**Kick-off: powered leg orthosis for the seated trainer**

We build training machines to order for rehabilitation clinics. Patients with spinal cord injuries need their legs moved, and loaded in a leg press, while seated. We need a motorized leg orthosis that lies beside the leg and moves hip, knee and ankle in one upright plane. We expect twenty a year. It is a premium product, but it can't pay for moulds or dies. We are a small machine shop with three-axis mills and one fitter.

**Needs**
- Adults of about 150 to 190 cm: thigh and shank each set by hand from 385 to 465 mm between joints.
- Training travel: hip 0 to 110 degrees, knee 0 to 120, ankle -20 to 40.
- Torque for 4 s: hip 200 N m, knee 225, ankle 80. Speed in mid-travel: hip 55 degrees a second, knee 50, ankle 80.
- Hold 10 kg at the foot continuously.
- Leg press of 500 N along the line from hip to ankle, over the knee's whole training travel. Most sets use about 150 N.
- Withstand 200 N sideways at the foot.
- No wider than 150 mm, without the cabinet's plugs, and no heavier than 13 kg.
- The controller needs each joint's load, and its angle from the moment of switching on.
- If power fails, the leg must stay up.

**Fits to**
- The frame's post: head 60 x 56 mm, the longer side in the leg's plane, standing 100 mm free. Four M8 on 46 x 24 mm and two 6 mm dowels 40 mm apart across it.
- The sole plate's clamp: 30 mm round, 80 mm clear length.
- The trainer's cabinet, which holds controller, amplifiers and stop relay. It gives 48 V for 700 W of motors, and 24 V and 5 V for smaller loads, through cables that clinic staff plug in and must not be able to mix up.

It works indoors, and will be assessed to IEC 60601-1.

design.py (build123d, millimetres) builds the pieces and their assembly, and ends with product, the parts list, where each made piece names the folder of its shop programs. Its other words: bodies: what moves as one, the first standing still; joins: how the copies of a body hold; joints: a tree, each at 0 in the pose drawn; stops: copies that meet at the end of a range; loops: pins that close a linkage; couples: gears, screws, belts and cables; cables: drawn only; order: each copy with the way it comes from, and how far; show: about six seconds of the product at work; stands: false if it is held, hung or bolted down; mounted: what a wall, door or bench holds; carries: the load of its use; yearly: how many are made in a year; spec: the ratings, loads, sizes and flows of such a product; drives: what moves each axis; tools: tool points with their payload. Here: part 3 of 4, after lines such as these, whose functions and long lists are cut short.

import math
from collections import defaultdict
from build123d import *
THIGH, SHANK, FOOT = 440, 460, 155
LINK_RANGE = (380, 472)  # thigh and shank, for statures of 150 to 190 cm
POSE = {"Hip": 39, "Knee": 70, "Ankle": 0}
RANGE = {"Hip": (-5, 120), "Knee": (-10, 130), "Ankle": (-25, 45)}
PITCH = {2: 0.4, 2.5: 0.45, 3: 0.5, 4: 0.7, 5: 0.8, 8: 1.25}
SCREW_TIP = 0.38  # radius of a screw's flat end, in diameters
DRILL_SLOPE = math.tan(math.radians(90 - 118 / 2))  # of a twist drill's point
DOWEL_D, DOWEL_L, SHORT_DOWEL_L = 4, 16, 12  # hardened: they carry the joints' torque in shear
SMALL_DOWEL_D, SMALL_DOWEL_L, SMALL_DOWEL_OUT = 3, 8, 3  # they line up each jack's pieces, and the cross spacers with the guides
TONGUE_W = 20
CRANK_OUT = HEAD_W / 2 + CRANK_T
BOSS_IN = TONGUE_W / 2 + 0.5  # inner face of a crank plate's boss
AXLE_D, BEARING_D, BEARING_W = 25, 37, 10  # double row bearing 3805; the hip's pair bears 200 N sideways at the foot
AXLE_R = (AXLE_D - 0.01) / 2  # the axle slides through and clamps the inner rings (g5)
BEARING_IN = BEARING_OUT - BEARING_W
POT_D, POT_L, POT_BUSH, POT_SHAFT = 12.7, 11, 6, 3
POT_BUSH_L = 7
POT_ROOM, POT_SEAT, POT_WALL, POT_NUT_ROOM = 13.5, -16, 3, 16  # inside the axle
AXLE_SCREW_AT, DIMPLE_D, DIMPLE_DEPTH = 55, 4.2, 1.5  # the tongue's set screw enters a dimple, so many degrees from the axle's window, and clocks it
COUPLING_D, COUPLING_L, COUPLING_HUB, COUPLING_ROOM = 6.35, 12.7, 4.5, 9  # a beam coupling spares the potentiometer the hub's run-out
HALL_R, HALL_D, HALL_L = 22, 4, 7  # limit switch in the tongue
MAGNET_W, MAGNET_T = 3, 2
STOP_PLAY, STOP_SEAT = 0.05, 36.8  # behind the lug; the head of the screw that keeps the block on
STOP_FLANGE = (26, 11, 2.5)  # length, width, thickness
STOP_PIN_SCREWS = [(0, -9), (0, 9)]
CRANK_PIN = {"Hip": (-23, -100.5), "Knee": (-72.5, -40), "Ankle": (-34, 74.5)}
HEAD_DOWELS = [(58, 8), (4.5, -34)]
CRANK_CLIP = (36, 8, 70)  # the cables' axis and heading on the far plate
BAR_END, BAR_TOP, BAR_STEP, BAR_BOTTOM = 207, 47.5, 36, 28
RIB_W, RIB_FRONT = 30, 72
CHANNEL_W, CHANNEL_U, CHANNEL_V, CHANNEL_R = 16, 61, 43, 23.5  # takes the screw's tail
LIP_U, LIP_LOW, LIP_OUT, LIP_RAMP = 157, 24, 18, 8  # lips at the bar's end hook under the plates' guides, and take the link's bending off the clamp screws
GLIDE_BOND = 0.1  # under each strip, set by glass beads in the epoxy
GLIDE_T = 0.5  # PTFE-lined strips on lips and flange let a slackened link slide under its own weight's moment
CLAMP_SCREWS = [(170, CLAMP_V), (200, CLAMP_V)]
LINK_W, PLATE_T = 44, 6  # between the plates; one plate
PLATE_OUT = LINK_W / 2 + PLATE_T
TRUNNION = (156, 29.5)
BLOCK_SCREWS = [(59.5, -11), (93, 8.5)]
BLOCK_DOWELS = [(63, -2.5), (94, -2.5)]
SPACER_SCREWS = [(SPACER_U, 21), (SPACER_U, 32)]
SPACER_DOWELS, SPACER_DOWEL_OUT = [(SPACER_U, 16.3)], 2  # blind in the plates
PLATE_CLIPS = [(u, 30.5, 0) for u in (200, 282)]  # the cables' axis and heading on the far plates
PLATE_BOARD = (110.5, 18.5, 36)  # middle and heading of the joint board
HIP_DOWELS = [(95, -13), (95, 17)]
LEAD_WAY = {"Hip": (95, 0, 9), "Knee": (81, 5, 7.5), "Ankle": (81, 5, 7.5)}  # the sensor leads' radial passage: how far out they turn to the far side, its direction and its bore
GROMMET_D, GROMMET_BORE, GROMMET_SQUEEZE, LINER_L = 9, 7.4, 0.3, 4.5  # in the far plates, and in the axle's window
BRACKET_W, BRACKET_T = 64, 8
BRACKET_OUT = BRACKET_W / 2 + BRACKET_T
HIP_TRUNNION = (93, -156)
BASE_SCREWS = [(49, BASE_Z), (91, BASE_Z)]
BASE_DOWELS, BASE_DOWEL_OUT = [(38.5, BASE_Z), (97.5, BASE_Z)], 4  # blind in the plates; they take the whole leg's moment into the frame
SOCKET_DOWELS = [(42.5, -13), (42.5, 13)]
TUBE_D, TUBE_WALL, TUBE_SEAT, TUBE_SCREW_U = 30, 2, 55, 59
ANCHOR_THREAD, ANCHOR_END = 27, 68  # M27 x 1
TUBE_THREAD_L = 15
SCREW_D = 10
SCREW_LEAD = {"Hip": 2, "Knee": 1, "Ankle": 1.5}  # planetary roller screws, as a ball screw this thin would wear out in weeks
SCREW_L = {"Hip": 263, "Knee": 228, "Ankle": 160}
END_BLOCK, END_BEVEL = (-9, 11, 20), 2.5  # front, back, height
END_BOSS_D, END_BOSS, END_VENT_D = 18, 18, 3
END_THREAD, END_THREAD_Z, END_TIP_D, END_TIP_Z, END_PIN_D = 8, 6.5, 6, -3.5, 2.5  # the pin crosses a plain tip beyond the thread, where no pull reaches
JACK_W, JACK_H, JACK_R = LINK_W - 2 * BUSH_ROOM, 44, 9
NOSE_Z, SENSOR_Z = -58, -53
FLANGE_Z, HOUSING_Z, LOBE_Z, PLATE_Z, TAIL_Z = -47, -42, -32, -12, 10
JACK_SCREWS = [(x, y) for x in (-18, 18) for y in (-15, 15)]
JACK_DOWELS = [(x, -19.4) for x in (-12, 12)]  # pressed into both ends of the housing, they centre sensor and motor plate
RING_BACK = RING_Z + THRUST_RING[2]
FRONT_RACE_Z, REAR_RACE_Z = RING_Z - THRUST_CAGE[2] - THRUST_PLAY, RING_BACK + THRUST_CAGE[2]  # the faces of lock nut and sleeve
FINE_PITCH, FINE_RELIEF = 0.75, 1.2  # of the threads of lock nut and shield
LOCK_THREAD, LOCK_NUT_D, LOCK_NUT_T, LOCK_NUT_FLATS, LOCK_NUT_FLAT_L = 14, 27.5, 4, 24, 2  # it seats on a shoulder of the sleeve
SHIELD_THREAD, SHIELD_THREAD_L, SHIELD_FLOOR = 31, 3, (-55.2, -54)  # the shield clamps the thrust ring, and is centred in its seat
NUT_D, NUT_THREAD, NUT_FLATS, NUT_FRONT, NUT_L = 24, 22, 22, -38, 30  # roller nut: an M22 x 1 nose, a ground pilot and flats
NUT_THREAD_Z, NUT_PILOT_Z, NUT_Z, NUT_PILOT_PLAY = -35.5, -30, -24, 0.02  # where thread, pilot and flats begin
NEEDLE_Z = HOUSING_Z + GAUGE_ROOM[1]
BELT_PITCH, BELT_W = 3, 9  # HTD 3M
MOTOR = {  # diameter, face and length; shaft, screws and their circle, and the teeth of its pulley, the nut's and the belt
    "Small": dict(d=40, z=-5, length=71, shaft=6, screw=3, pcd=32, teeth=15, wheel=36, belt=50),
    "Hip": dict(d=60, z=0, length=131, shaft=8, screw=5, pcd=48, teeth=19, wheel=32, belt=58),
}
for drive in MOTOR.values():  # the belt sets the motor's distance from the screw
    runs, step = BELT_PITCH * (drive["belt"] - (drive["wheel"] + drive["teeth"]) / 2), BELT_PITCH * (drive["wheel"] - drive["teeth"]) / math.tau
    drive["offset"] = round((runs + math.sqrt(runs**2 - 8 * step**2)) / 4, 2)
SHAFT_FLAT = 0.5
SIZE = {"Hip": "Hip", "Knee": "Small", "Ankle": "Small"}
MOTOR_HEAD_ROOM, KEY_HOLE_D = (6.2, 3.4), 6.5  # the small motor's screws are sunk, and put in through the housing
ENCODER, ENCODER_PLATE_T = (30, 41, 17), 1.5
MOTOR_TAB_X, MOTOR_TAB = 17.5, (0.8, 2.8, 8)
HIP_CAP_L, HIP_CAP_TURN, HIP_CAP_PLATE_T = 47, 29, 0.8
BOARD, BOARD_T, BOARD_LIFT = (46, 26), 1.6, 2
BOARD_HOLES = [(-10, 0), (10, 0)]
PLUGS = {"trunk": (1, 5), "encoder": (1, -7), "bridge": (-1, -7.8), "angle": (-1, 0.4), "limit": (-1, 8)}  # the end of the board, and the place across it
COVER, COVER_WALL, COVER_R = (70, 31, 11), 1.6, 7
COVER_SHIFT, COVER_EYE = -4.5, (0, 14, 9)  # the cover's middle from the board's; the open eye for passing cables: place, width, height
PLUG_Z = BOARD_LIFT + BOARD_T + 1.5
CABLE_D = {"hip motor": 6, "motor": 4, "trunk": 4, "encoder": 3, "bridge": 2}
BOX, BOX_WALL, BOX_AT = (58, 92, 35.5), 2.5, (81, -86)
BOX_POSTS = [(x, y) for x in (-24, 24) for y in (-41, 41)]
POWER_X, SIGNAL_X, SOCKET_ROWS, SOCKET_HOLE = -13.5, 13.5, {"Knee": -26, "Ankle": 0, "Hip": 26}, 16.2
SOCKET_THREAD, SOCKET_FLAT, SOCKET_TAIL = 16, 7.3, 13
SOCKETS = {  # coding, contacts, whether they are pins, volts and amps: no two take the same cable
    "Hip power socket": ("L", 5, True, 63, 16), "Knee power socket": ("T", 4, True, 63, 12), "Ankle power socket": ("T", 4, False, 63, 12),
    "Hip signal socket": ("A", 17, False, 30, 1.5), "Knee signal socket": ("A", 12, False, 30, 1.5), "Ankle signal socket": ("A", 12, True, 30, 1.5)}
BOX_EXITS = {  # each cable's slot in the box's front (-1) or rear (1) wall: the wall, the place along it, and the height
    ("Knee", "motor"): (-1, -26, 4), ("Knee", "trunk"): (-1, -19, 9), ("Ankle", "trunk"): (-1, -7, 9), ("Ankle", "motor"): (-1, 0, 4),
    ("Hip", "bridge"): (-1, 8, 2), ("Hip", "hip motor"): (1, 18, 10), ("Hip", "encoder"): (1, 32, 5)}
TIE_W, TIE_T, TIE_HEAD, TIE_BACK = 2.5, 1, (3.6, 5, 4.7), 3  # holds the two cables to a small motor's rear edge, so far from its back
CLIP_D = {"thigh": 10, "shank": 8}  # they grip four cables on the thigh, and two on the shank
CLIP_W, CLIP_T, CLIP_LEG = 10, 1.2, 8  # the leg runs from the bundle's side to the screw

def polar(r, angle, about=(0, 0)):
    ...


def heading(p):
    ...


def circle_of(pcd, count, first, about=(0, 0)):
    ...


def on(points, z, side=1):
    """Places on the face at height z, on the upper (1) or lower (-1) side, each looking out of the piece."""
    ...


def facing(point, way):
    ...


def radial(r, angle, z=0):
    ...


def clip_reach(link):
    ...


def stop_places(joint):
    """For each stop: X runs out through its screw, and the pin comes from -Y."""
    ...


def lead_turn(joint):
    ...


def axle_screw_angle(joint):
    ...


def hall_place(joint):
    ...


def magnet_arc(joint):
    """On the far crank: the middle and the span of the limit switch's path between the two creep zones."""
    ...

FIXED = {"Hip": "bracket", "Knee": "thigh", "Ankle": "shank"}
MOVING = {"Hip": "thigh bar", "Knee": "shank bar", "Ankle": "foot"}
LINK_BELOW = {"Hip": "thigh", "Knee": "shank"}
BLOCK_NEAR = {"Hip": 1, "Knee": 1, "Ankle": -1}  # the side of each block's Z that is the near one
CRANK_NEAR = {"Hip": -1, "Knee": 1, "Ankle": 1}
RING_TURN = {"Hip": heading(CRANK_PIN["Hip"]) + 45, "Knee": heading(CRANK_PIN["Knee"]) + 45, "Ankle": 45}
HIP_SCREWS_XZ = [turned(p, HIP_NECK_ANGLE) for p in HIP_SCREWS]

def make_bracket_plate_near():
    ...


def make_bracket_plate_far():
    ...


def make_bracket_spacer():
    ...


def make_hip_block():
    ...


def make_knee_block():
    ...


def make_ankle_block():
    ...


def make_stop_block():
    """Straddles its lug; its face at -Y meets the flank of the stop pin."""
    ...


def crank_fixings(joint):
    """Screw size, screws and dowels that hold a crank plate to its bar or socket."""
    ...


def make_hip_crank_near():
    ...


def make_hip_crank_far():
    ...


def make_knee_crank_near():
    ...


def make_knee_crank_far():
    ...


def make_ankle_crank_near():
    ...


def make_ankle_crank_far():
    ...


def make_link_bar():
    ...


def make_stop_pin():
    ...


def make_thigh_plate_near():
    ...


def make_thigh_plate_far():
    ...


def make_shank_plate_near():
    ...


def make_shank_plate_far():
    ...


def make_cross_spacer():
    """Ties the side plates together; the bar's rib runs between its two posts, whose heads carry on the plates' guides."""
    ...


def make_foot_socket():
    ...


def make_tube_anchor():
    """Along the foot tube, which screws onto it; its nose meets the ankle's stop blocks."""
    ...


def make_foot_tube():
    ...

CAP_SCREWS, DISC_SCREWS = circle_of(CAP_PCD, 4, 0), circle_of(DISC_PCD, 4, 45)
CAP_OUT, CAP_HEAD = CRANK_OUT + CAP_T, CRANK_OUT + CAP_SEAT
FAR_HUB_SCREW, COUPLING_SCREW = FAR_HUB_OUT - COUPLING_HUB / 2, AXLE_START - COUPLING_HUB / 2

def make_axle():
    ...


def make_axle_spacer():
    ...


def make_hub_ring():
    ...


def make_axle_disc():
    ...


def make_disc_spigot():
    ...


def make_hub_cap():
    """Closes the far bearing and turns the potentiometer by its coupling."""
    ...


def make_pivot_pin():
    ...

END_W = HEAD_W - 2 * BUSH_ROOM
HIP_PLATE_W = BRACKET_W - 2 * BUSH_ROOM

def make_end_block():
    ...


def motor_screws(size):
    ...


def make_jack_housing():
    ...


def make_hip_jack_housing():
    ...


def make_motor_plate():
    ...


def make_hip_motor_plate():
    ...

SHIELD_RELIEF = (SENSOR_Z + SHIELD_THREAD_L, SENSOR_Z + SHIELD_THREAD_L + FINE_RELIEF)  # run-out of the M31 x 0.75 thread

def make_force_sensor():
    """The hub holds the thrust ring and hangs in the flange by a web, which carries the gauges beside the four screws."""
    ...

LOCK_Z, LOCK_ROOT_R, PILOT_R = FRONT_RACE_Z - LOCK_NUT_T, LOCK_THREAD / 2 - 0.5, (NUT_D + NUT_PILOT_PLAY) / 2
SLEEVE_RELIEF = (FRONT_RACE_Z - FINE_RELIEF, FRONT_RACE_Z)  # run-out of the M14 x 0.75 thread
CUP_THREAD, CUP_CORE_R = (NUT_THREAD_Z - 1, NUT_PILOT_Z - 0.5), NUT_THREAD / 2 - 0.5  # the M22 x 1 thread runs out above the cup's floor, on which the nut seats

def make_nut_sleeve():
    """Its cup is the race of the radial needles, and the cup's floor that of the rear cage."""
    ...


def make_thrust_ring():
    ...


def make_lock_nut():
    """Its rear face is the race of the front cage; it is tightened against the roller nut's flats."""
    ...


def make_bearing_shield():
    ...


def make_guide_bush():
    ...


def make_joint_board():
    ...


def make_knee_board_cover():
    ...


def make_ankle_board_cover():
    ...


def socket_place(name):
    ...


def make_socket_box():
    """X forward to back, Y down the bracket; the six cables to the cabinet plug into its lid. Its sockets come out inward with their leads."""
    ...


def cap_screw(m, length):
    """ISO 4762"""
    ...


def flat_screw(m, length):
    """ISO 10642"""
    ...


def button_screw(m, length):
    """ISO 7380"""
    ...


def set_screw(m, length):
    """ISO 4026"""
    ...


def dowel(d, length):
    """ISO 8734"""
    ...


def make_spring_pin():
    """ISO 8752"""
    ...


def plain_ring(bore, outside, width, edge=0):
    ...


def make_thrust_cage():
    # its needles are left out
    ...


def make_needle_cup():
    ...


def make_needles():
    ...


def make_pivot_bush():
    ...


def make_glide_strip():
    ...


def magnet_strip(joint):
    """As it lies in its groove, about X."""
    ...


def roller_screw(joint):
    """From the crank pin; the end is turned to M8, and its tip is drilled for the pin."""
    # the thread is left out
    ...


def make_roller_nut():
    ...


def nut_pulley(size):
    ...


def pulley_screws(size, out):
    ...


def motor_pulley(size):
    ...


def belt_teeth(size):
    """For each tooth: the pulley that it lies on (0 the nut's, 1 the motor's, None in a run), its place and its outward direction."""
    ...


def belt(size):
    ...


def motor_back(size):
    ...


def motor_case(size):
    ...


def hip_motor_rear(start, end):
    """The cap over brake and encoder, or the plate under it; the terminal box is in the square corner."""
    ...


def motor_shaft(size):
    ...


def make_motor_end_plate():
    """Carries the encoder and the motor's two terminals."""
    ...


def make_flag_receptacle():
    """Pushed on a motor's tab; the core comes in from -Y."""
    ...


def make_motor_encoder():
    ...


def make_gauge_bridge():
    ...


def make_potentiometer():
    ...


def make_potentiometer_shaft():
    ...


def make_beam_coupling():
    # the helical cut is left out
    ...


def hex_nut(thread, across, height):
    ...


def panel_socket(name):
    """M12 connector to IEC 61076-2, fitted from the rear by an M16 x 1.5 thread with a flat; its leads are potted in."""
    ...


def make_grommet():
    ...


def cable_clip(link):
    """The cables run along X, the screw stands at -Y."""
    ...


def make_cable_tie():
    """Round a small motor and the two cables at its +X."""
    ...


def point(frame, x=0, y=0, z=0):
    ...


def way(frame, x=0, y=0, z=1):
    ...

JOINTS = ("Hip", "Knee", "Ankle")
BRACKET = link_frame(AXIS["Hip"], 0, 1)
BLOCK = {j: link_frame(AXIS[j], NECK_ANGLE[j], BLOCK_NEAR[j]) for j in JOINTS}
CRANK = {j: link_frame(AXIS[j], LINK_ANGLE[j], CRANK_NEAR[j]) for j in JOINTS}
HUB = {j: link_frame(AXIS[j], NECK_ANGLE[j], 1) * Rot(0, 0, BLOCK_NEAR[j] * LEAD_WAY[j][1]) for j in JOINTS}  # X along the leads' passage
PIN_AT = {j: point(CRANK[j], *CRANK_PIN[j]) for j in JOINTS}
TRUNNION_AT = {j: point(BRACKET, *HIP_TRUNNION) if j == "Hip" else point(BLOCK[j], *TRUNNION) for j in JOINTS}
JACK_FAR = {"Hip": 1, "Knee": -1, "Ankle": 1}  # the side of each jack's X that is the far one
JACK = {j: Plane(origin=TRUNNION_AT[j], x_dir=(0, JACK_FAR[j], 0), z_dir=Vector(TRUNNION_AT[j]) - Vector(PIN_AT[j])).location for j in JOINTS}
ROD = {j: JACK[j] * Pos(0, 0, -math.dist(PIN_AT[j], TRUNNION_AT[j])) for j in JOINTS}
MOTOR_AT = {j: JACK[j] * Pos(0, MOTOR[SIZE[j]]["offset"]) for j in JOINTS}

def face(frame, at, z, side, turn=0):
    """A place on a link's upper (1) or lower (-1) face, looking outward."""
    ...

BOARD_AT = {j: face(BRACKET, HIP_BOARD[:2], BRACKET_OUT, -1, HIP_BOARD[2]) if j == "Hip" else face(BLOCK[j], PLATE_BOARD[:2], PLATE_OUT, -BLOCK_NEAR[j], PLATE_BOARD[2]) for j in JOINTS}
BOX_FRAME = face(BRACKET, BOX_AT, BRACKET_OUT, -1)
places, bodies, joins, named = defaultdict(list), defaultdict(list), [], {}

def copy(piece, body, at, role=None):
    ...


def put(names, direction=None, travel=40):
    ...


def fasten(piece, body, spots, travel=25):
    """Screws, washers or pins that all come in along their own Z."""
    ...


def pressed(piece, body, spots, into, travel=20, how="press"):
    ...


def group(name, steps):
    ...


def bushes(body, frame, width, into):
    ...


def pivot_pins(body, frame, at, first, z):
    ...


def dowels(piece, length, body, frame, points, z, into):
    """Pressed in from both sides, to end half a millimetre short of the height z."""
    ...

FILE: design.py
def build_jack(joint):
    size, frame, motor_at = SIZE[joint], JACK[joint], MOTOR_AT[joint]
    motor, kind = MOTOR[size], "Hip " if joint == "Hip" else ""
    piece = lambda name: (kind + name).capitalize()
    jack, slider, nut, rotor = (f"{joint.lower()} {part}" for part in ("jack", "screw", "nut", "rotor"))
    rear, front = way(frame), way(frame, z=-1)
    mesh = {wheel: angle for wheel, _, angle in belt_teeth(size)}
    shaft_at = motor_at * Rot(0, 0, mesh[1])

    sensor = copy("Force sensor", jack, frame, (joint, "sensor"))
    bridge = copy("Gauge bridge", jack, frame)
    sleeve = copy("Nut sleeve", nut, frame)
    shield = copy("Bearing shield", jack, frame)
    nut_at = frame * Rot(0, 0, mesh[0])
    roller_nut = copy(f"{joint} roller nut", nut, nut_at, (joint, "nut"))
    screw = copy(f"{joint} roller screw", slider, ROD[joint], (joint, "screw"))
    wheel = copy(piece("nut pulley"), nut, nut_at, (joint, "wheel"))
    joins.extend([[bridge, sensor, "glue"], [wheel, roller_nut, "glue"]])
    cage = lambda z: put(copy("Thrust cage", nut, frame * Pos(0, 0, z)), front, SCREW_L[joint])
    spindle = [put(sleeve), put([roller_nut, screw], rear, SCREW_L[joint]), cage(RING_BACK)]
    nose = [put(shield), pressed("Guide bush", jack, [frame], shield) | {"from": front}]
    cartridge = [put(sensor), put(bridge, rear), put(copy("Thrust ring", jack, frame), front), put(f"@{jack} spindle", rear, SCREW_L[joint]), cage(FRONT_RACE_Z),
                 put(copy("Lock nut", nut, frame), front, SCREW_L[joint]), put(f"@{jack} nose", front, SCREW_L[joint])]

    housing = copy(piece("jack housing"), jack, frame)
    needles = [copy(name, body, frame * Pos(0, 0, NEEDLE_Z)) for name, body in (("Needle bearing cup", jack), ("Needle bearing needles", nut))]
    joins.append([needles[0], housing, "press"])
    pins = [pressed("Dowel 3x8", jack, [frame * p for p in on(JACK_DOWELS, side * z + SMALL_DOWEL_OUT - SMALL_DOWEL_L, side)], housing) for z, side in ((PLATE_Z, 1), (HOUSING_Z, -1))]

    unit = [copy(piece("motor"), jack, motor_at, (joint, "motor")), copy(piece("motor shaft"), rotor, shaft_at, (joint, "shaft"))]
    if size == "Small":
        unit += [copy("Motor end plate", jack, motor_at, (joint, "tabs")), copy("Motor encoder", jack, motor_at)]
    else:
        unit += [copy("Hip motor end plate", jack, motor_at), copy("Hip motor cap", jack, motor_at)]
    drive = [put(unit), put(copy(piece("motor pulley"), rotor, shaft_at, (joint, "pinion")), front),
             *[fasten("Set screw M3x3", rotor, [shaft_at * pulley_screws(size, out)[k]], 10) for k, out in enumerate((3 - SHAFT_FLAT, 3))]]

    end = copy("End block", slider, ROD[joint], (joint, "end"))
    plate = copy(piece("motor plate"), jack, frame)
    head = PLATE_Z if joint == "Hip" else PLATE_Z + MOTOR_HEAD_ROOM[1]
    return [group(f"{jack} spindle", spindle), group(f"{jack} nose", nose), group(f"{jack} cartridge", cartridge),
            group(f"{jack} motor", drive), group(f"{jack} end", [put(end), *bushes(slider, ROD[joint], END_W, end)]),
            group(f"{jack} plate", [put(plate), *bushes(jack, frame, HIP_PLATE_W if joint == "Hip" else JACK_W, plate)]), group(jack, [
        put(housing), put(needles, front), *pins,
        put(f"@{jack} cartridge", front, SCREW_L[joint]), put(wheel, rear, SCREW_L[joint]),
        put(copy(piece("belt"), jack, frame, (joint, "belt")), rear, SCREW_L[joint]),  # meshed with the nut's pulley in the open; the housing's walls hold its loop for the motor
        put(f"@{jack} plate", rear, SCREW_L[joint]),
        fasten("Screw M3x40", jack, [frame * p for p in on(JACK_SCREWS, -FLANGE_Z, -1)], 45),
        put(f"@{jack} motor", rear, 50),
        fasten("Screw M5x20" if joint == "Hip" else "Screw M3x8", jack, [frame * p for p in on(motor_screws(size), -head, -1)], 40),
        put(f"@{jack} end", front),
        pressed("Spring pin", slider, [ROD[joint] * radial(END_BLOCK[2] / 2, 90)], end, 25)])]  # the screw's tip is drilled through the block's hole, once it is screwed home


def build_block(joint):
    body, frame = FIXED[joint], BLOCK[joint]
    block = copy(f"{joint} block", body, frame)
    steps = [put(block), *(dowels("Dowel 4x16", DOWEL_L, body, frame, HIP_DOWELS, BRACKET_OUT, block) if joint == "Hip" else dowels("Dowel 4x16", DOWEL_L, body, frame, BLOCK_DOWELS, PLATE_OUT, block))]
    for end, at in enumerate(stop_places(joint)):
        steps += [put(copy("Stop block", body, frame * at, (joint, "stop", end)), way(frame)), fasten("Flat screw M3x8", body, [frame * at * radial(STOP_SEAT, 0)], 10)]
    steps.append(pressed("Limit switch", body, [face(frame, hall_place(joint), TONGUE_W / 2 - HALL_L, -BLOCK_NEAR[joint])], block, how="glue"))
    return [group(f"{joint.lower()} block", steps)]


def build_member(joint):
    """What the crank plates are screwed to: a link bar, or the foot socket."""
    body, frame = MOVING[joint], CRANK[joint]
    along = frame * Plane(origin=(0, 0, 0), x_dir=(0, 0, -1), z_dir=(1, 0, 0)).location
    if joint == "Ankle":
        socket = copy("Foot socket", body, frame)
        steps = [put(socket), *dowels("Dowel 4x12", SHORT_DOWEL_L, body, frame, SOCKET_DOWELS, CRANK_OUT, socket),
                 put(copy("Tube anchor", body, along, (joint, "pin")), way(along, z=-1), 50), put(copy("Foot tube", body, along), way(along)),
                 fasten("Set screw M4x4", body, [frame * facing((TUBE_SCREW_U, TUBE_D / 2 - 0.03 + 4, 0), (0, 1, 0))], 10)]
    else:
        bar, pin_at = copy("Link bar", body, frame, (joint, "bar")), along * Pos(0, 0, CHANNEL_U)
        steps = [put(bar), *dowels("Dowel 4x16", DOWEL_L, body, frame, HEAD_DOWELS, CRANK_OUT, bar),
                 put(copy("Stop pin", body, pin_at, (joint, "pin")), way(along), BAR_END), fasten("Screw M3x8", body, [pin_at * p for p in on(STOP_PIN_SCREWS, STOP_FLANGE[2])], BAR_END)]
        strips = [((LIP_U + BAR_END) / 2, v) for v in (BAR_BOTTOM + GLIDE_BOND + GLIDE_T / 2, BAR_STEP - GLIDE_BOND - GLIDE_T / 2)]
        steps += [pressed("Glide strip", body, [frame * p for p in on(strips, RIB_W / 2, side)], bar, how="glue") for side in (1, -1)]
    return [group(body, steps)]


def build_joint(joint):
    fixed, moving, hub, frame, name = FIXED[joint], MOVING[joint], HUB[joint], CRANK[joint], joint.lower()
    near, far = [0, -1, 0], [0, 1, 0]
    m, screws, _ = crank_fixings(joint)
    axle = copy("Axle", fixed, hub)
    steps = [*build_member(joint), group(f"{name} axle", [put(axle), pressed("Window liner", fixed, [hub * radial(POT_ROOM / 2 + 0.2, 0)], axle)])]
    disc, spigot = copy("Axle disc", fixed, hub), copy("Disc spigot", fixed, hub)
    joins.append([spigot, disc, "press"])
    steps += [group(f"{name} disc", [put(disc), put(spigot, far)]), put(f"@{moving}", way(frame, 1, 0, 0), 80)]
    for word, sign, direction in (("far", -1, far), ("near", 1, near)):
        side = sign * CRANK_NEAR[joint]
        plate, seat = copy(f"{joint} crank {word}", moving, frame, (joint, "crank", word)), face(hub, (0, 0), BEARING_IN, sign)
        outer, inner = copy("Joint bearing outer ring", moving, seat), copy("Joint bearing inner ring", fixed, seat)
        parts = [put(plate), put([outer, inner], direction), put(copy("Axle spacer", fixed, face(hub, (0, 0), 0, sign)), [-c for c in direction])]
        if word == "near":
            joins.append([outer, plate, "press"])
        else:
            parts.append(pressed(f"{joint} magnet", moving, [face(frame, (0, 0), -BOSS_IN - MAGNET_T, -side, magnet_arc(joint)[0])], plate, how="glue"))
        steps += [group(f"{name} crank {word}", parts), put(f"@{name} crank {word}", direction),
                  fasten("Flat screw M4x14" if m == 4 else "Flat screw M5x16", moving, [frame * p for p in on(screws, CRANK_OUT, side)])]
    ring_at, cap_at = (face(frame, (0, 0), 0, sign * CRANK_NEAR[joint], RING_TURN[joint]) for sign in (1, -1))
    dimple = AXLE_R - DIMPLE_DEPTH - (DIMPLE_D / 2 - SCREW_TIP * 4) * DRILL_SLOPE  # where the set screw's tip seats
    return steps + [
        put(f"@{name} axle", far, 80),
        fasten("Set screw M4x8", fixed, [BLOCK[joint] * radial(dimple + 8, axle_screw_angle(joint))], 45 if joint == "Knee" else 20),
        put([copy("Potentiometer", fixed, hub), copy("Potentiometer shaft", moving, hub)], near, 80),  # behind its lead, which goes in through the axle's open end
        fasten("Nut M6x0.75", fixed, [face(hub, (0, 0), POT_WALL - POT_SEAT, -1)]),
        put(copy("Hub ring", moving, ring_at), near), fasten("Screw M2.5x8", moving, [ring_at * p for p in on(CAP_SCREWS, CAP_HEAD)]),
        put(f"@{name} disc", near), fasten("Screw M2.5x8", fixed, [hub * p for p in on(DISC_SCREWS, CAP_HEAD)]),
        put(copy("Beam coupling", moving, hub), far), fasten("Set screw M2x2", moving, [hub * radial(POT_SHAFT / 2 - 0.01 + 2, 0, COUPLING_SCREW)], 10),
        put(copy("Hub cap", moving, cap_at), far), fasten("Screw M2.5x8", moving, [cap_at * p for p in on(CAP_SCREWS, CAP_HEAD)]),
        fasten("Set screw M3x3", moving, [cap_at * radial(COUPLING_D / 2 + 3, 45, FAR_HUB_SCREW)], 10),
        *pivot_pins(moving, frame, CRANK_PIN[joint], heading(CRANK_PIN[joint]), CRANK_OUT)]


def build_bracket():
    screws = lambda points, side: fasten("Flat screw M5x16", "bracket", [BRACKET * p for p in on(points, BRACKET_OUT, side)])
    spacer = copy("Bracket spacer", "bracket", BRACKET)
    return [*build_block("Hip"), *build_jack("Hip"),
            put(spacer), *dowels("Dowel 4x12", SHORT_DOWEL_L, "bracket", BRACKET, BASE_DOWELS, BRACKET_W / 2 + BASE_DOWEL_OUT + 0.5, spacer),
            put(copy("Bracket plate far", "bracket", BRACKET), [0, 1, 0]), screws(BASE_SCREWS, -1),
            put("@hip block", [0, -1, 0], 90), screws(HIP_SCREWS_XZ, -1), put("@hip jack", [0, -1, 0], 90),
            put(copy("Bracket plate near", "bracket", BRACKET), [0, -1, 0]), screws(HIP_SCREWS_XZ + BASE_SCREWS, 1),
            *pivot_pins("bracket", BRACKET, HIP_TRUNNION, 180, BRACKET_OUT)]


def build_link(upper, joint):
    """The side plates between the bar of the upper joint and the block of this one."""
    body, frame, name = FIXED[joint], BLOCK[joint], joint.lower()

    def clamp(sign):
        side = sign * CRANK_NEAR[upper]
        washers = fasten("Clamp washer", MOVING[upper], [CRANK[upper] * p for p in on(CLAMP_SCREWS, PLATE_OUT, side)])
        screws = fasten("Screw M5x16", MOVING[upper], [CRANK[upper] * p for p in on(CLAMP_SCREWS, PLATE_OUT + 1, side)])
        named[body, "screws"] = screws["put"]
        return [washers, screws]

    block_screws = lambda sign: fasten("Flat screw M5x16", body, [frame * p for p in on(BLOCK_SCREWS, PLATE_OUT, sign * BLOCK_NEAR[joint])])
    spacer_screws = lambda sign: fasten("Flat screw M4x12", body, [frame * p for p in on(SPACER_SCREWS, PLATE_OUT, sign * BLOCK_NEAR[joint])])
    spacer, far, near = copy("Cross spacer", body, frame), copy(f"{body.capitalize()} plate far", body, frame), copy(f"{body.capitalize()} plate near", body, frame, (body, "plate"))
    far_half = [put(spacer), *dowels("Dowel 3x8", SMALL_DOWEL_L, body, frame, SPACER_DOWELS, LINK_W / 2 + SPACER_DOWEL_OUT + 0.5, spacer), put(far, [0, 1, 0]), spacer_screws(-1)]
    return [*build_block(joint), *build_jack(joint), group(f"{body} far half", far_half), put(f"@{body} far half", way(frame, -1, 0, 0), 120), *clamp(-1),  # slid on over the bar's lips
            put(f"@{name} block", [0, -1, 0], 70), block_screws(-1), put(f"@{name} jack", [0, -1, 0], 70),
            put(near, [0, -1, 0]), *clamp(1), block_screws(1), spacer_screws(1), *pivot_pins(body, frame, TRUNNION, 90, PLATE_OUT)]


def clip_frame(frame, clip, z, side):
    """Turned so that the screw lies at -v on either side."""
    return face(frame, clip[:2], z, side, clip[2] + (0 if side > 0 else 180))


def build_electrics():
    steps = []
    for joint in JOINTS:
        body, at = FIXED[joint], BOARD_AT[joint]
        hole = face(BLOCK[joint], lead_turn(joint), BRACKET_OUT if joint == "Hip" else PLATE_OUT, -BLOCK_NEAR[joint])
        steps += [pressed("Grommet", body, [hole], f"{body.capitalize()} plate far-1"), fasten("Board spacer", body, [at * p for p in on(BOARD_HOLES, 0)]), fasten("Joint board", body, [at * Pos(0, 0, BOARD_LIFT)])]
        if joint == "Hip":
            steps.append(fasten("Screw M3x8", body, [at * p for p in on(BOARD_HOLES, BOARD_LIFT + BOARD_T)]))
        else:
            steps += [fasten(f"{joint} board cover", body, [at]), fasten("Screw M3x16", body, [at * p for p in on(BOARD_HOLES, COVER[2])])]
            tie = copy("Cable tie", f"{joint.lower()} jack", MOTOR_AT[joint] * Pos(0, 0, motor_back("Small") - TIE_BACK) * Rot(0, 0 if JACK_FAR[joint] > 0 else 180, 0))
            joins.append([tie, named[joint, "motor"], "tie"])
            flags = [MOTOR_AT[joint] * Pos(k * MOTOR_TAB_X, 0, motor_back("Small") + ENCODER_PLATE_T) for k in (-1, 1)]
            steps += [pressed("Flag receptacle", f"{joint.lower()} jack", flags, named[joint, "tabs"]), {"put": [tie], "in_place": "tied"}]
    clips = [(LINK_BELOW[j], MOVING[j], clip_frame(CRANK[j], CRANK_CLIP, CRANK_OUT, -CRANK_NEAR[j])) for j in JOINTS[:2]]
    clips += [(FIXED[j], FIXED[j], clip_frame(BLOCK[j], c, PLATE_OUT, -BLOCK_NEAR[j])) for j in JOINTS[1:] for c in PLATE_CLIPS]
    for link, body, at in clips:
        steps += [fasten(f"{link.capitalize()} cable clip", body, [at]), fasten("Screw M4x8", body, [at * Pos(0, -clip_reach(link), 2 * CLIP_T)])]
    seats = {name: BOX_FRAME * Pos(*socket_place(name), BOX[2] - BOX_WALL) for name in SOCKETS}
    box = [put(copy("Socket box", "bracket", BOX_FRAME)), put([copy(name, "bracket", at) for name, at in seats.items()], way(BOX_FRAME, z=-1), 55),
           fasten("Socket nut", "bracket", [at * Pos(0, 0, BOX_WALL) for at in seats.values()])]
    return steps + [group("socket box", box), put("@socket box", [0, 1, 0]), fasten("Screw M3x40", "bracket", [BOX_FRAME * p for p in on(BOX_POSTS, BOX[2])], 45)]


order = [*build_bracket(), *build_joint("Hip"), *build_link("Hip", "Knee"), *build_joint("Knee"), *build_link("Knee", "Ankle"), *build_joint("Ankle"), *build_electrics()]


def at_places(name, piece):
    return [at * piece for at in places[name]]


if __name__ == "__main__":
    assembly = Compound(children=[
        *at_places("Bracket spacer", make_bracket_spacer()),  # Bracket spacer
        *at_places("Bracket plate near", make_bracket_plate_near()),  # Bracket plate near
        *at_places("Bracket plate far", make_bracket_plate_far()),  # Bracket plate far
        *at_places("Hip block", make_hip_block()),  # Hip block
        *at_places("Knee block", make_knee_block()),  # Knee block
        *at_places("Ankle block", make_ankle_block()),  # Ankle block
        *at_places("Hip crank near", make_hip_crank_near()),  # Hip crank near
        *at_places("Hip crank far", make_hip_crank_far()),  # Hip crank far
        *at_places("Knee crank near", make_knee_crank_near()),  # Knee crank near
        *at_places("Knee crank far", make_knee_crank_far()),  # Knee crank far
        *at_places("Ankle crank near", make_ankle_crank_near()),  # Ankle crank near
        *at_places("Ankle crank far", make_ankle_crank_far()),  # Ankle crank far
        *at_places("Link bar", make_link_bar()),  # Link bar
        *at_places("Thigh plate near", make_thigh_plate_near()),  # Thigh plate near
        *at_places("Thigh plate far", make_thigh_plate_far()),  # Thigh plate far
        *at_places("Shank plate near", make_shank_plate_near()),  # Shank plate near
        *at_places("Shank plate far", make_shank_plate_far()),  # Shank plate far
        *at_places("Cross spacer", make_cross_spacer()),  # Cross spacer
        *at_places("Foot socket", make_foot_socket()),  # Foot socket
        *at_places("Tube anchor", make_tube_anchor()),  # Tube anchor
        *at_places("Foot tube", make_foot_tube()),  # Foot tube
        *at_places("Stop block", make_stop_block()),  # Stop block
        *at_places("Stop pin", make_stop_pin()),  # Stop pin
        *at_places("Axle", make_axle()),  # Axle
        *at_places("Axle spacer", make_axle_spacer()),  # Axle spacer
        *at_places("Hub ring", make_hub_ring()),  # Hub ring
        *at_places("Axle disc", make_axle_disc()),  # Axle disc
        *at_places("Disc spigot", make_disc_spigot()),  # Disc spigot
        *at_places("Hub cap", make_hub_cap()),  # Hub cap
        *at_places("Pivot pin", make_pivot_pin()),  # Pivot pin
        *at_places("End block", make_end_block()),  # End block
        *at_places("Jack housing", make_jack_housing()),  # Jack housing
        *at_places("Hip jack housing", make_hip_jack_housing()),  # Hip jack housing
        *at_places("Motor plate", make_motor_plate()),  # Motor plate
        *at_places("Hip motor plate", make_hip_motor_plate()),  # Hip motor plate
        *at_places("Force sensor", make_force_sensor()),  # Force sensor
        *at_places("Nut sleeve", make_nut_sleeve()),  # Nut sleeve
        *at_places("Thrust ring", make_thrust_ring()),  # Thrust ring
        *at_places("Lock nut", make_lock_nut()),  # Lock nut
        *at_places("Bearing shield", make_bearing_shield()),  # Bearing shield
        *at_places("Guide bush", make_guide_bush()),  # Guide bush
        *at_places("Joint board", make_joint_board()),  # Joint board
        *at_places("Knee board cover", make_knee_board_cover()),  # Knee board cover
        *at_places("Ankle board cover", make_ankle_board_cover()),  # Ankle board cover
        *at_places("Socket box", make_socket_box()),  # Socket box
        *at_places("Nut pulley", nut_pulley("Small")),  # Nut pulley
        *at_places("Hip nut pulley", nut_pulley("Hip")),  # Hip nut pulley
        *at_places("Motor end plate", make_motor_end_plate()),  # Motor end plate
        *at_places("Motor encoder", make_motor_encoder()),  # Motor encoder
        *at_places("Gauge bridge", make_gauge_bridge()),  # Gauge bridge
        *at_places("Potentiometer", make_potentiometer()),  # Potentiometer
        *at_places("Potentiometer shaft", make_potentiometer_shaft()),  # Potentiometer shaft
        *at_places("Beam coupling", make_beam_coupling()),  # Beam coupling
        *at_places("Flag receptacle", make_flag_receptacle()),  # Flag receptacle
        *at_places("Pivot bush", make_pivot_bush()),  # Pivot bush
        *at_places("Glide strip", make_glide_strip()),  # Glide strip
        *at_places("Grommet", make_grommet()),  # Grommet
        *at_places("Window liner", plain_ring(GROMMET_BORE, GROMMET_D + GROMMET_SQUEEZE, LINER_L, 0.2)),  # Window liner
        *at_places("Thigh cable clip", cable_clip("thigh")),  # Thigh cable clip
        *at_places("Shank cable clip", cable_clip("shank")),  # Shank cable clip
        *at_places("Cable tie", make_cable_tie()),  # Cable tie
        *at_places("Hip roller screw", roller_screw("Hip")),  # Hip roller screw
        *at_places("Hip roller nut", make_roller_nut()),  # Hip roller nut
        *at_places("Knee roller screw", roller_screw("Knee")),  # Knee roller screw
        *at_places("Knee roller nut", make_roller_nut()),  # Knee roller nut
        *at_places("Ankle roller screw", roller_screw("Ankle")),  # Ankle roller screw
        *at_places("Ankle roller nut", make_roller_nut()),  # Ankle roller nut
        *at_places("Motor", motor_case("Small")),  # Motor
        *at_places("Motor shaft", motor_shaft("Small")),  # Motor shaft
        *at_places("Motor pulley", motor_pulley("Small")),  # Motor pulley
        *at_places("Belt", belt("Small")),  # Belt
        *at_places("Hip motor", motor_case("Hip")),  # Hip motor
        *at_places("Hip motor end plate", hip_motor_rear(0, HIP_CAP_PLATE_T)),  # Hip motor end plate
        *at_places("Hip motor cap", hip_motor_rear(HIP_CAP_PLATE_T, HIP_CAP_L)),  # Hip motor cap
        *at_places("Hip motor shaft", motor_shaft("Hip")),  # Hip motor shaft
        *at_places("Hip motor pulley", motor_pulley("Hip")),  # Hip motor pulley
        *at_places("Hip belt", belt("Hip")),  # Hip belt
        *at_places("Joint bearing inner ring", plain_ring(AXLE_D, 28.8, BEARING_W, 0.3)),  # Joint bearing inner ring
        *at_places("Joint bearing outer ring", plain_ring(29.2, BEARING_D, BEARING_W, 0.3)),  # Joint bearing outer ring
        *at_places("Thrust cage", make_thrust_cage()),  # Thrust cage
        *at_places("Needle bearing cup", make_needle_cup()),  # Needle bearing cup
        *at_places("Needle bearing needles", make_needles()),  # Needle bearing needles
        *at_places("Limit switch", plain_ring(0, HALL_D, HALL_L, 0.2)),  # Limit switch
        *at_places("Hip magnet", magnet_strip("Hip")),  # Hip magnet
        *at_places("Knee magnet", magnet_strip("Knee")),  # Knee magnet
        *at_places("Ankle magnet", magnet_strip("Ankle")),  # Ankle magnet
        *at_places("Hip power socket", panel_socket("Hip power socket")),  # Hip power socket
        *at_places("Knee power socket", panel_socket("Knee power socket")),  # Knee power socket
        *at_places("Ankle power socket", panel_socket("Ankle power socket")),  # Ankle power socket
        *at_places("Hip signal socket", panel_socket("Hip signal socket")),  # Hip signal socket
        *at_places("Knee signal socket", panel_socket("Knee signal socket")),  # Knee signal socket
        *at_places("Ankle signal socket", panel_socket("Ankle signal socket")),  # Ankle signal socket
        *at_places("Socket nut", hex_nut(SOCKET_THREAD, 19, 2.8)),  # Socket nut
        *at_places("Nut M6x0.75", hex_nut(POT_BUSH, 10, 3)),  # Nut M6x0.75
        *at_places("Board spacer", plain_ring(3.2, 6, BOARD_LIFT)),  # Board spacer
        *at_places("Clamp washer", plain_ring(5.3, 15, 1)),  # Clamp washer
        *at_places("Dowel 4x16", dowel(DOWEL_D, DOWEL_L)),  # Dowel 4x16
        *at_places("Dowel 4x12", dowel(DOWEL_D, SHORT_DOWEL_L)),  # Dowel 4x12
        *at_places("Dowel 3x8", dowel(SMALL_DOWEL_D, SMALL_DOWEL_L)),  # Dowel 3x8
        *at_places("Spring pin", make_spring_pin()),  # Spring pin
        *at_places("Flat screw M5x16", flat_screw(5, 16)),  # Flat screw M5x16
        *at_places("Flat screw M4x14", flat_screw(4, 14)),  # Flat screw M4x14
        *at_places("Flat screw M4x12", flat_screw(4, 12)),  # Flat screw M4x12
        *at_places("Flat screw M3x8", flat_screw(3, 8)),  # Flat screw M3x8
        *at_places("Screw M5x20", cap_screw(5, 20)),  # Screw M5x20
        *at_places("Screw M5x16", cap_screw(5, 16)),  # Screw M5x16
        *at_places("Screw M3x40", cap_screw(3, 40)),  # Screw M3x40
        *at_places("Screw M2.5x6", button_screw(2.5, 6)),  # Screw M2.5x6
        *at_places("Screw M2.5x8", button_screw(2.5, 8)),  # Screw M2.5x8
        *at_places("Screw M3x8", button_screw(3, 8)),  # Screw M3x8
        *at_places("Screw M3x16", button_screw(3, 16)),  # Screw M3x16
        *at_places("Screw M4x8", button_screw(4, 8)),  # Screw M4x8
        *at_places("Set screw M2x2", set_screw(2, 2)),  # Set screw M2x2
        *at_places("Set screw M3x3", set_screw(3, 3)),  # Set screw M3x3
        *at_places("Set screw M4x4", set_screw(4, 4)),  # Set screw M4x4
        *at_places("Set screw M4x8", set_screw(4, 8)),  # Set screw M4x8
    ])


# ================================================================ the product
def made(name, material, finish, **more):
    return {name: {"folder": name.lower().replace(" ", "_"), "material": material, "finish": finish, **more}}


def thread(male, d, pitch, start, end):
    return {"male": male, "d": d, "pitch": pitch, "from": list(start), "to": list(end)}


def along_z(male, d, pitch, z0, z1):
    return thread(male, d, pitch, (0, 0, z0), (0, 0, z1))


def bought(name, what, material, finish, grams, **more):
    return {name: {"bought": what, "material": material, "finish": finish, "grams": grams, **more}}


def drive_parts(size, kind, motor_name, case_grams, rotor_grams, wheel_grams):
    motor, piece = MOTOR[size], lambda name: (kind + name).capitalize()
    m, z = motor["screw"], motor["z"]
    return {
        **bought(piece("motor"), motor_name, "steel", "#242424 paint", case_grams, threads=[thread(False, m, PITCH[m], (*p, z), (*p, z + 2 * m + 1)) for p in circle_of(motor["pcd"], 4, 0)]),
        **bought(piece("motor shaft"), motor_name, "steel", "bright steel", rotor_grams),
        **bought(piece("motor pulley"), f"timing pulley HTD 3M, {motor['teeth']} teeth, 9 mm belt, bore {motor['shaft']}, one flange", "aluminium 6061", "aluminium", motor["teeth"] / 2,
                 threads=[thread(False, 3, PITCH[3], point(at, z=-3), point(at)) for at in pulley_screws(size, 3)]),
        **bought(piece("nut pulley"), f"timing pulley HTD 3M, {motor['wheel']} teeth, 9 mm belt, one flange, bore {NUT_D} with flats of {NUT_FLATS}", "aluminium 6061", "aluminium", wheel_grams),
        **bought(piece("belt"), f"timing belt round-tooth 3 mm, 9 wide, endless, {motor['belt'] * BELT_PITCH} long, {motor['belt']} teeth", "rubber", "black rubber", 3, flexible=True)}


def hardened_dowel(d, length, grams):
    return bought(f"Dowel {d}x{length}", f"hardened dowel pin {d} m6 x {length}, steel, ISO 8734", "hardened steel, 60 HRC", SCREW_STEEL, grams)


def screw_parts(joint):
    what = f"planetary roller screw and nut {SCREW_D} x {SCREW_LEAD[joint]}, thread {SCREW_L[joint] - END_BOSS} long, 11 kN dynamic, 17 kN static, play 0.02, nut {NUT_D} x {NUT_L} with flats, a pilot and an M{NUT_THREAD} x 1 nose"
    return {**bought(f"{joint} roller screw", what, "bearing steel", "#8f8f8d steel", round(0.6 * SCREW_L[joint]), threads=[along_z(True, END_THREAD, PITCH[END_THREAD], END_THREAD_Z, END_BOSS)]),
            **bought(f"{joint} roller nut", what, "bearing steel", "grey steel", 72, threads=[along_z(True, NUT_THREAD, 1, NUT_THREAD_Z - 0.75, NUT_PILOT_Z)])}


def magnet_part(joint):
    length = round(math.radians(magnet_arc(joint)[1]) * HALL_R)
    return bought(f"{joint} magnet", f"flexible magnet strip {MAGNET_W} x {MAGNET_T}, one pole on each face, cut to {length}", "rubber with ferrite", "dark grey rubber", round(0.022 * length, 2))


def socket_part(name):
    coding, count, male, volts, amps = SOCKETS[name]
    return bought(name, f"circular connector M12 {coding}, {count} pins, {'male' if male else 'female'}, panel, rear mount, {volts} V, {amps} A", "brass, nickel plated", "nickel", 21,
                  threads=[along_z(True, SOCKET_THREAD, 1.5, 0, 7 if male else 10)])


AL, AL_HARD, STAINLESS, CASE_STEEL = "aluminium 6061-T6", "aluminium 7075-T6", "stainless steel 303", "case-hardening steel 16MnCr5"
SLATE, BLUE, PALE_BLUE, BRIGHT_BLUE, RED, SILVER, WHITE, BLACK = (
    f"#{colour} anodised" for colour in ("849ecc", "78aaea", "86b0ee", "1e9cec", "c02444", "e2e2e0", "f2f2f2", "242424"))
SCREW_STEEL, BRIGHT_STEEL = "#868c92 steel", "#e6e6e4 steel"
SMALL_MOTOR = "brushed DC servo motor 40 x 71 mm, 48 V 150 W, 250 rpm/V, 0.18 N m at 4.7 A, 12000 rpm at most, with 500-line encoder"
HIP_MOTOR = "brushless DC servo motor 60 x 178 mm, 48 V 400 W, 0.75 N m at 4900 rpm, with 500-line encoder and 24 V spring brake of 1.3 N m"
POT = "conductive plastic potentiometer 13 mm, 10k linear, 340 degrees, M6 x 0.75 bush"

JOINT_BEARING_NAME = "double row angular contact ball bearing 3805-2RS, 25 x 37 x 10, 5.6 kN static"
NEEDLE_BEARING_NAME = "drawn cup needle bearing HK3012, 30 x 37 x 12, 12 kN"

pieces = {}
for names, material, finish in (
        (["Bracket plate near", "Bracket plate far", "Bracket spacer", "Thigh plate near", "Thigh plate far", "Shank plate near", "Shank plate far"], AL, SLATE),
        ([f"{j} crank {word}" for j in JOINTS for word in ("near", "far")], AL, BLUE),
        (["Hip block", "Knee block", "Ankle block", "Link bar", "Motor plate", "Hip motor plate"], AL_HARD, SILVER),
        (["Cross spacer", "Foot socket", "Hub ring", "Hub cap", "Axle disc"], AL, SILVER),
        (["End block"], AL_HARD, BRIGHT_BLUE),
        (["Jack housing"], AL, PALE_BLUE),
        (["Hip jack housing"], AL, BRIGHT_BLUE),
        (["Stop block"], AL_HARD, BLACK),
        (["Axle", "Axle spacer"], STAINLESS, BRIGHT_STEEL),
        (["Pivot pin"], "alloy steel 42CrMo4", "#e6e6e4 nickel"),
        (["Thrust ring"], "bearing steel 100Cr6", "ground steel"),
        (["Guide bush"], "phosphor bronze", "#b8ecf0 tin"),
        (["Stop pin"], "alloy steel 42CrMo4", "nickel"),
        (["Disc spigot"], "brass C360", "brass"),
        (["Knee board cover", "Ankle board cover", "Socket box"], "PA12", "dark grey plastic"),
        (["Joint board"], "FR4", "green plastic")):
    for name in names:
        pieces |= made(name, material, finish)
pieces |= {
    **made("Foot tube", AL, WHITE, threads=[along_z(False, ANCHOR_THREAD, 1, TUBE_SEAT, TUBE_SEAT + TUBE_THREAD_L)]),
    **made("Tube anchor", AL_HARD, RED, threads=[along_z(True, ANCHOR_THREAD, 1, TUBE_SEAT, ANCHOR_END)]),
    **made("Force sensor", AL_HARD, BRIGHT_BLUE, threads=[along_z(False, SHIELD_THREAD, FINE_PITCH, SENSOR_Z, SHIELD_RELIEF[0])]),
    **made("Bearing shield", AL_HARD, BRIGHT_BLUE, threads=[along_z(True, SHIELD_THREAD, FINE_PITCH, SENSOR_Z, SHIELD_RELIEF[0])]),
    **made("Nut sleeve", CASE_STEEL, "ground steel", threads=[along_z(True, LOCK_THREAD, FINE_PITCH, LOCK_Z, SLEEVE_RELIEF[0]), along_z(False, NUT_THREAD, 1, *CUP_THREAD)]),
    **made("Lock nut", CASE_STEEL, "ground steel", threads=[along_z(False, LOCK_THREAD, FINE_PITCH, LOCK_Z, FRONT_RACE_Z)]),
    **drive_parts("Small", "", SMALL_MOTOR, 450, 20, 11),
    **drive_parts("Hip", "Hip ", HIP_MOTOR, 1734, 60, 6.5),
    **bought("Hip motor end plate", HIP_MOTOR, "aluminium", "aluminium", 6),
    **bought("Hip motor cap", HIP_MOTOR, "steel", "#242424 paint", 650),
    **bought("Motor end plate", SMALL_MOTOR, "aluminium", "aluminium", 10),
    **bought("Motor encoder", SMALL_MOTOR, "PBT", "#242424 plastic", 15),
    **bought("Flag receptacle", "flag receptacle 2.8 x 0.8, fully insulated, 14 A", "pa66", "white plastic", 0.5),
    **screw_parts("Hip"), **screw_parts("Knee"), **screw_parts("Ankle"),
    **bought("Glide strip", f"PTFE-lined bearing strip 3 x {GLIDE_T}, cut to {BAR_END - LIP_U}", "PTFE on steel strip", "dark grey plastic", 0.45),
    **bought("Thrust cage", "axial needle roller and cage assembly AXK1528, 15 x 28 x 2, 11.3 kN dynamic, 36 kN static", "bearing steel", "bright steel", 4),
    **bought("Needle bearing cup", NEEDLE_BEARING_NAME, "case-hardened sheet steel", "bright steel", 13),
    **bought("Needle bearing needles", NEEDLE_BEARING_NAME, "bearing steel 100Cr6 needles in a steel cage", "bright steel", 10),
    **bought("Joint bearing inner ring", JOINT_BEARING_NAME, "bearing steel", "ground steel", 13),  # balls and seals are left out
    **bought("Joint bearing outer ring", JOINT_BEARING_NAME, "bearing steel", "ground steel", 21),
    **bought("Pivot bush", "flanged composite bush 8 x 10 x 7.5, flange 15", "mild steel strip with sintered bronze and PTFE lining", "tin-plated steel", 2.3),
    **bought("Gauge bridge", "foil strain gauge full bridge, ring pattern, 350 ohm", "polyimide", "#c8802a plastic", 0.2),
    **bought("Potentiometer", POT, "aluminium", "#2a4fa0 plastic", 7, threads=[along_z(True, POT_BUSH, 0.75, POT_SEAT - POT_BUSH_L, POT_SEAT)]),
    **bought("Potentiometer shaft", POT, "stainless steel", "stainless steel", 1.5),
    **bought("Beam coupling", "flexible beam coupling 6.35 x 12.7, bore 3", "aluminium 7075", "aluminium", 0.8,
             threads=[thread(False, 2, PITCH[2], (POT_SHAFT / 2, 0, COUPLING_SCREW), (COUPLING_D / 2, 0, COUPLING_SCREW))]),
    **magnet_part("Hip"), **magnet_part("Knee"), **magnet_part("Ankle"),
    **bought("Limit switch", "Hall effect limit switch 4 x 7 mm, 5 V, open collector, potted leads", "PBT", "black plastic", 0.5),
    **{name: socket_part(name)[name] for name in SOCKETS},
    **bought("Socket nut", "hex lock nut M16x1.5, 19 across flats, 2.8 high", "brass, nickel plated", "nickel", 2.8, threads=[along_z(False, SOCKET_THREAD, 1.5, 0, 2.8)]),
    **bought("Board spacer", "round spacer M3 x 2, bore 3.2, outside 6, nylon", "pa6", "white plastic", 0.05),
    **bought("Clamp washer", "large or penny washer ISO7093 M5, 15 x 1, zinc steel", "mild steel", BRIGHT_STEEL, 1.2),
    **bought("Grommet", "push-in cable grommet for a 9 mm hole, 6 long", "rubber EPDM", "black rubber", 0.2),
    **bought("Window liner", "cable sleeve for a 9 mm hole, 4.5 long", "rubber EPDM", "black rubber", 0.1),
    **bought("Thigh cable clip", "nylon P-clip 10 mm, 10 wide, M4, black", "pa6", "black plastic", 0.85, flexible=True),
    **bought("Shank cable clip", "nylon P-clip 8 mm, 10 wide, M4, black", "pa6", "black plastic", 0.75, flexible=True),
    **bought("Cable tie", "cable tie 2.5 x 200, nylon, 80 N", "pa66", "#242424 plastic", 0.54, flexible=True),
    "Flat screw M3x8": {"bought": "ISO10642 M3x8", "finish": "blackened steel"},
    "Nut M6x0.75": {"bought": "ISO4035 M6x0.75"},
    **hardened_dowel(DOWEL_D, DOWEL_L, 1.58), **hardened_dowel(DOWEL_D, SHORT_DOWEL_L, 1.18), **hardened_dowel(SMALL_DOWEL_D, SMALL_DOWEL_L, 0.44),
    **bought("Spring pin", "slotted spring pin ISO 8752 2.5 x 20, heavy duty, 4.38 kN", "spring steel", "oiled spring steel", 0.46, flexible=True),
    **{f"{word} {size}": {"bought": f"{standard} {size}", "finish": SCREW_STEEL} for word, standard, sizes in (
        ("Flat screw", "ISO10642", ("M5x16", "M4x14", "M4x12")), ("Screw", "ISO4762", ("M5x20", "M5x16", "M3x40")),
        ("Screw", "ISO7380", ("M2.5x6", "M2.5x8", "M3x8", "M3x16", "M4x8")), ("Set screw", "ISO4026", ("M2x2", "M3x3", "M4x4", "M4x8"))) for size in sizes},
}

FLEXION = {"Hip": [0, 1, 0], "Knee": [0, -1, 0], "Ankle": [0, -1, 0]}  # the ankle's points the foot down
joints, loops, couples, stops = [], [], [], []
for joint in JOINTS:
    name, axis_at = joint.lower(), point(BLOCK[joint])
    span = [a - POSE[joint] for a in RANGE[joint]]
    crank, reach = (Vector(at[joint]) - Vector(axis_at) for at in (PIN_AT, TRUNNION_AT))
    screws = [reach - crank.rotate(Axis((0, 0, 0), FLEXION[joint]), angle) for angle in range(span[0], span[1] + 1)]  # from crank pin to trunnion, through the range
    drawn = Vector(TRUNNION_AT[joint]) - Vector(PIN_AT[joint])
    swings = [heading((s.X, s.Z)) - heading((drawn.X, drawn.Z)) for s in screws]
    strokes = [s.length - drawn.length for s in screws]
    joints += [
        {"name": name, "type": "hinge", "on": FIXED[joint], "moves": MOVING[joint], "at": axis_at, "axis": FLEXION[joint], "range": span},
        {"name": f"{name} swing", "type": "hinge", "on": FIXED[joint], "moves": f"{name} jack", "at": TRUNNION_AT[joint], "axis": [0, -1, 0], "range": [round(min(swings) - 0.1, 1), round(max(swings) + 0.1, 1)]},
        {"name": f"{name} stroke", "type": "slide", "on": f"{name} jack", "moves": f"{name} screw", "at": TRUNNION_AT[joint], "axis": way(JACK[joint], z=-1), "range": [round(min(strokes) - 0.1, 1), round(max(strokes) + 0.1, 1)]},
        {"name": f"{name} nut", "type": "hinge", "on": f"{name} jack", "moves": f"{name} nut", "at": point(JACK[joint], z=HOUSING_Z), "axis": way(JACK[joint])},
        {"name": f"{name} rotor", "type": "hinge", "on": f"{name} jack", "moves": f"{name} rotor", "at": point(MOTOR_AT[joint]), "axis": way(JACK[joint])}]
    loops.append({"between": [f"{name} screw", MOVING[joint]], "at": PIN_AT[joint], "axis": [0, 1, 0]})
    couples += [{"follows": f"{name} nut", "drive": f"{name} stroke", "ratio": 360 / SCREW_LEAD[joint], "between": [named[joint, "nut"], named[joint, "screw"]], "unit": True},
                {"follows": f"{name} rotor", "drive": f"{name} nut", "between": [named[joint, "pinion"], named[joint, "wheel"]], "belt": named[joint, "belt"]}]
    for angle, end in zip(span, (0, 1) if joint == "Knee" else (1, 0)):
        stops.append({"joint": name, "at": angle, "between": [named[joint, "pin"], named[joint, "stop", end]]})
    if joint != "Ankle":
        link, length = LINK_BELOW[joint], THIGH if joint == "Hip" else SHANK
        travel = [end - length for end in LINK_RANGE]
        joints.append({"name": f"{link} length", "type": "slide", "on": MOVING[joint], "moves": link, "at": point(CRANK[joint], *CLAMP_SCREWS[0]), "axis": way(CRANK[joint], 1, 0, 0), "range": travel,
                       "holds_by": [named[joint, "bar"], named[link, "plate"]]})
        stops += [{"joint": f"{link} length", "at": end, "between": [screw, named[link, "plate"]]} for end, screw in zip(travel, named[link, "screws"][::-1])]

# Screw force = motor torque x 2 pi x belt ratio / lead x efficiency (0.77, 0.69 and 0.75 with belt and needles): 3.05 kN at the hip, 1.87 at the knee and 1.36 at the ankle,
#   continuously, and 4.3, 5.3 and 2.9 kN for 4 s. The controller holds each joint to its peak torque by the force sensor, and each amplifier's current limit follows the lever arm.
# Hip and ankle give their peak over the whole range, but toward a stop only as far as its creep zone, and their rated torque from -1 to 108 and from -25 to 41 degrees.
# The knee gives both from -2 to 115 degrees; at -5 it still lifts the payload continuously, but not at -10, as the creep zone allows only the rated current toward the stop.
# The leg press works the knee from 6 to 115 degrees, with 150 N in usual training and 500 N at most; beyond that the crank nears dead centre. One figure stands for each curve
RATING = {"Hip": (180, 200, 55), "Knee": (80, 225, 50), "Ankle": (50, 80, 80)}  # rated and peak torque, degrees a second

# Electrics. The controller, its three amplifiers, the supplies, fuses and stop relay stand in the trainer's cabinet; six M12 cables, no two alike, join it to the socket box.
# Rails: 48 V, 25 A (40 A for 4 s) from the cabinet's medical supply (with braking resistor), through slow fuses of 10, 6.3 and 6.3 A to the amplifiers; 24 V, 0.3 A to the hip's brake;
#   5 V, isolated and limited to 0.5 A, to the three joint boards. No mains enters the orthosis.
# Hip motor: amplifier 1, 13.3 A for 4 s and the rated 9.4 A in the mean; L-coded socket, 16 A; cable of 3 x 0.75 mm2 for the phases and 2 x 0.34 for the brake, whose screen earths the case.
# Knee and ankle motors: amplifiers 2 and 3, 13.3 A and 10 A for 4 s, and held to the rated 4.7 A in the mean by their I2t limit; cables 2 x 0.75 mm2;
#   T-coded sockets, one male and one female, with two 12 A contacts to a core. The short core reaches only the far tab, so the motor can't be reversed.
# Each joint's encoder (A, B, index), gauge bridge (through the board's amplifier), potentiometer and limit switch plug into its joint board, each by a plug of its own kind;
#   one screened 10-core cable takes them to the joint's signal socket, and on to the axis card's counter and two analogue inputs, and the amplifier's limit input.
#   The hip encoder's cable also holds the motor's three Hall signals, which pass the board by and reach amplifier 1 through the same socket.
# The limit switch conducts while it is over its magnet, against a pull-up in the amplifier. In a creep zone, or with a lead, plug, supply or magnet lost, it is open,
#   and the amplifier allows 600 rpm (on the shortest lever 15 degrees a second at the hip, 10 at the knee and 13 at the ankle) and, toward the stop, the rated current.
# The controller drops the stop relay if switch, potentiometer and encoder disagree, if the force signal leaves 0.4 to 4.6 V (the board pulls it to 0 V when a bridge lead is lost),
#   or if it disagrees with the motor's current.
# The patient's and the therapist's stop buttons plug into the cabinet; its two-channel relay cuts the 48 V, the brake's 24 V and the stimulator.
#   The hip's spring brake then holds the leg up, and the relay's normally closed contacts short the other two motors, so that the loaded knee sinks at 3 degrees a second.
LANE = CABLE_D["motor"] / 2  # half the distance between cables that run side by side
CLIP_Y, HUB_Y, SLACK_Y = {link: PLATE_OUT + d / 2 + CLIP_T for link, d in CLIP_D.items()}, 48, 54  # how far out on the far side the cables lie
EYE_Y = PLATE_OUT + COVER[2] + COVER_EYE[2] / 2 - 1


def via(body, frame, at, toward):
    return [body, point(frame, *at), way(frame, *toward)]


def far_side(body, frame, u, v, angle, y, lane=(0, 0)):
    """A place on the far side of a link, for the cable in one lane of the bundle."""
    toward = Vector(way(frame, *polar(1, angle), 0))
    at = Vector(point(frame, u, v)) + toward.cross(Vector(0, 1, 0)) * lane[0] * LANE + Vector(0, y + lane[1] * LANE, 0)
    return [body, [round(c, 3) for c in at], list(toward)]


def plug(joint, name, toward=-1):
    """At a socket of the joint's board, running into it (-1) or out of it (1)."""
    end, y = PLUGS[name]
    return via(FIXED[joint], BOARD_AT[joint], (end * BOARD[0] / 2, y, PLUG_Z), (end * toward, 0, 0))


def from_socket(x, joint):
    return via("bracket", BOX_FRAME, (x, SOCKET_ROWS[joint], BOX[2] - BOX_WALL - SOCKET_TAIL), (0, 0, -1))


def down_link(upper, joint, lane):
    """Over the upper hub, through the crank's clip, in a loop that takes up the slide, and through the clips on the plate."""
    body, frame, y = MOVING[upper], CRANK[upper], CLIP_Y[FIXED[joint]]
    return [far_side(body, frame, 0, -2, -15, HUB_Y, lane), far_side(body, frame, *CRANK_CLIP, y, lane), far_side(body, frame, 78, 66, 0, SLACK_Y, lane),
            *[far_side(FIXED[joint], BLOCK[joint], u, v, angle + 180, y, lane) for u, v, angle in PLATE_CLIPS[::-1]]]


def box_exit(joint, cable, toward=1):
    """In the cable's slot of the socket box, running out (1) or in (-1)."""
    wall, y, z = BOX_EXITS[joint, cable]
    return via("bracket", BOX_FRAME, (wall * (BOX[0] - BOX_WALL) / 2, y, z), (wall * toward, 0, 0))


def trunk(joint, cable):
    """From the joint's power or signal socket to the last clip on its link."""
    lane, (_, y, z) = (1 if joint == "Ankle" else -1, 1 if cable == "trunk" else -1), BOX_EXITS[joint, cable]
    inside = [from_socket(POWER_X, joint)] if cable == "motor" else [from_socket(SIGNAL_X, joint), via("bracket", BOX_FRAME, (0, y, z), (-1, 0, 0))]
    stations = [*inside, box_exit(joint, cable), far_side("bracket", BRACKET, 14, -42, 115, HUB_Y + 1, lane), *down_link("Hip", "Knee", lane)]
    if joint == "Ankle":
        lane = (lane[1], 0)
        stations += [far_side("thigh", BLOCK["Knee"], *PLATE_BOARD[:2], 200, EYE_Y, lane), far_side("thigh", BLOCK["Knee"], 50, 13, 180, HUB_Y, lane), *down_link("Knee", "Ankle", lane)]
    return stations


def cable(d, finish, *stations):
    return {"d": d, "finish": f"{finish} rubber", "through": list(stations)}


def sensor_leads(joint):
    """Potentiometer and limit switch: out of the hub, along the block's passage and through the far plate."""
    body, far, (u, angle, _) = FIXED[joint], -BLOCK_NEAR[joint], LEAD_WAY[joint]
    frame, out = BLOCK[joint] * Rot(0, 0, angle), BRACKET_OUT if joint == "Hip" else PLATE_OUT
    passage = lambda side, name: [via(body, frame, (u - 7, side, -far), (1, 0, 0)), via(body, frame, (u + 0.5, side, 6.5 * far), (0, 0, far)), via(body, frame, (u - 0.5, side, (out - 3) * far), (0, 0, far)),
                                  *([far_side(body, BRACKET, 73, -57, 10, out + PLUG_Z + 1)] if joint == "Hip" else []), plug(joint, name)]
    return [cable(2, "grey", via(body, frame, (0, 0, (POT_SEAT + POT_L + 3) * -far), (1, -0.1, -far)), via(body, frame, (AXLE_D / 2, -1.4, -far), (1, 0, 0)), *passage(-1.4, "angle")),
            *[cable(0.9, colour, via(body, frame, (HALL_R, side - 1.1, (TONGUE_W / 2 - HALL_L) * far), (0.3, 0, -far)), via(body, frame, (HALL_R + 8, side, -far), (1, 0, 0)), *passage(side, "limit"))
              for colour, side in (("red", 0.2), ("black", 1.1), ("white", 2))]]
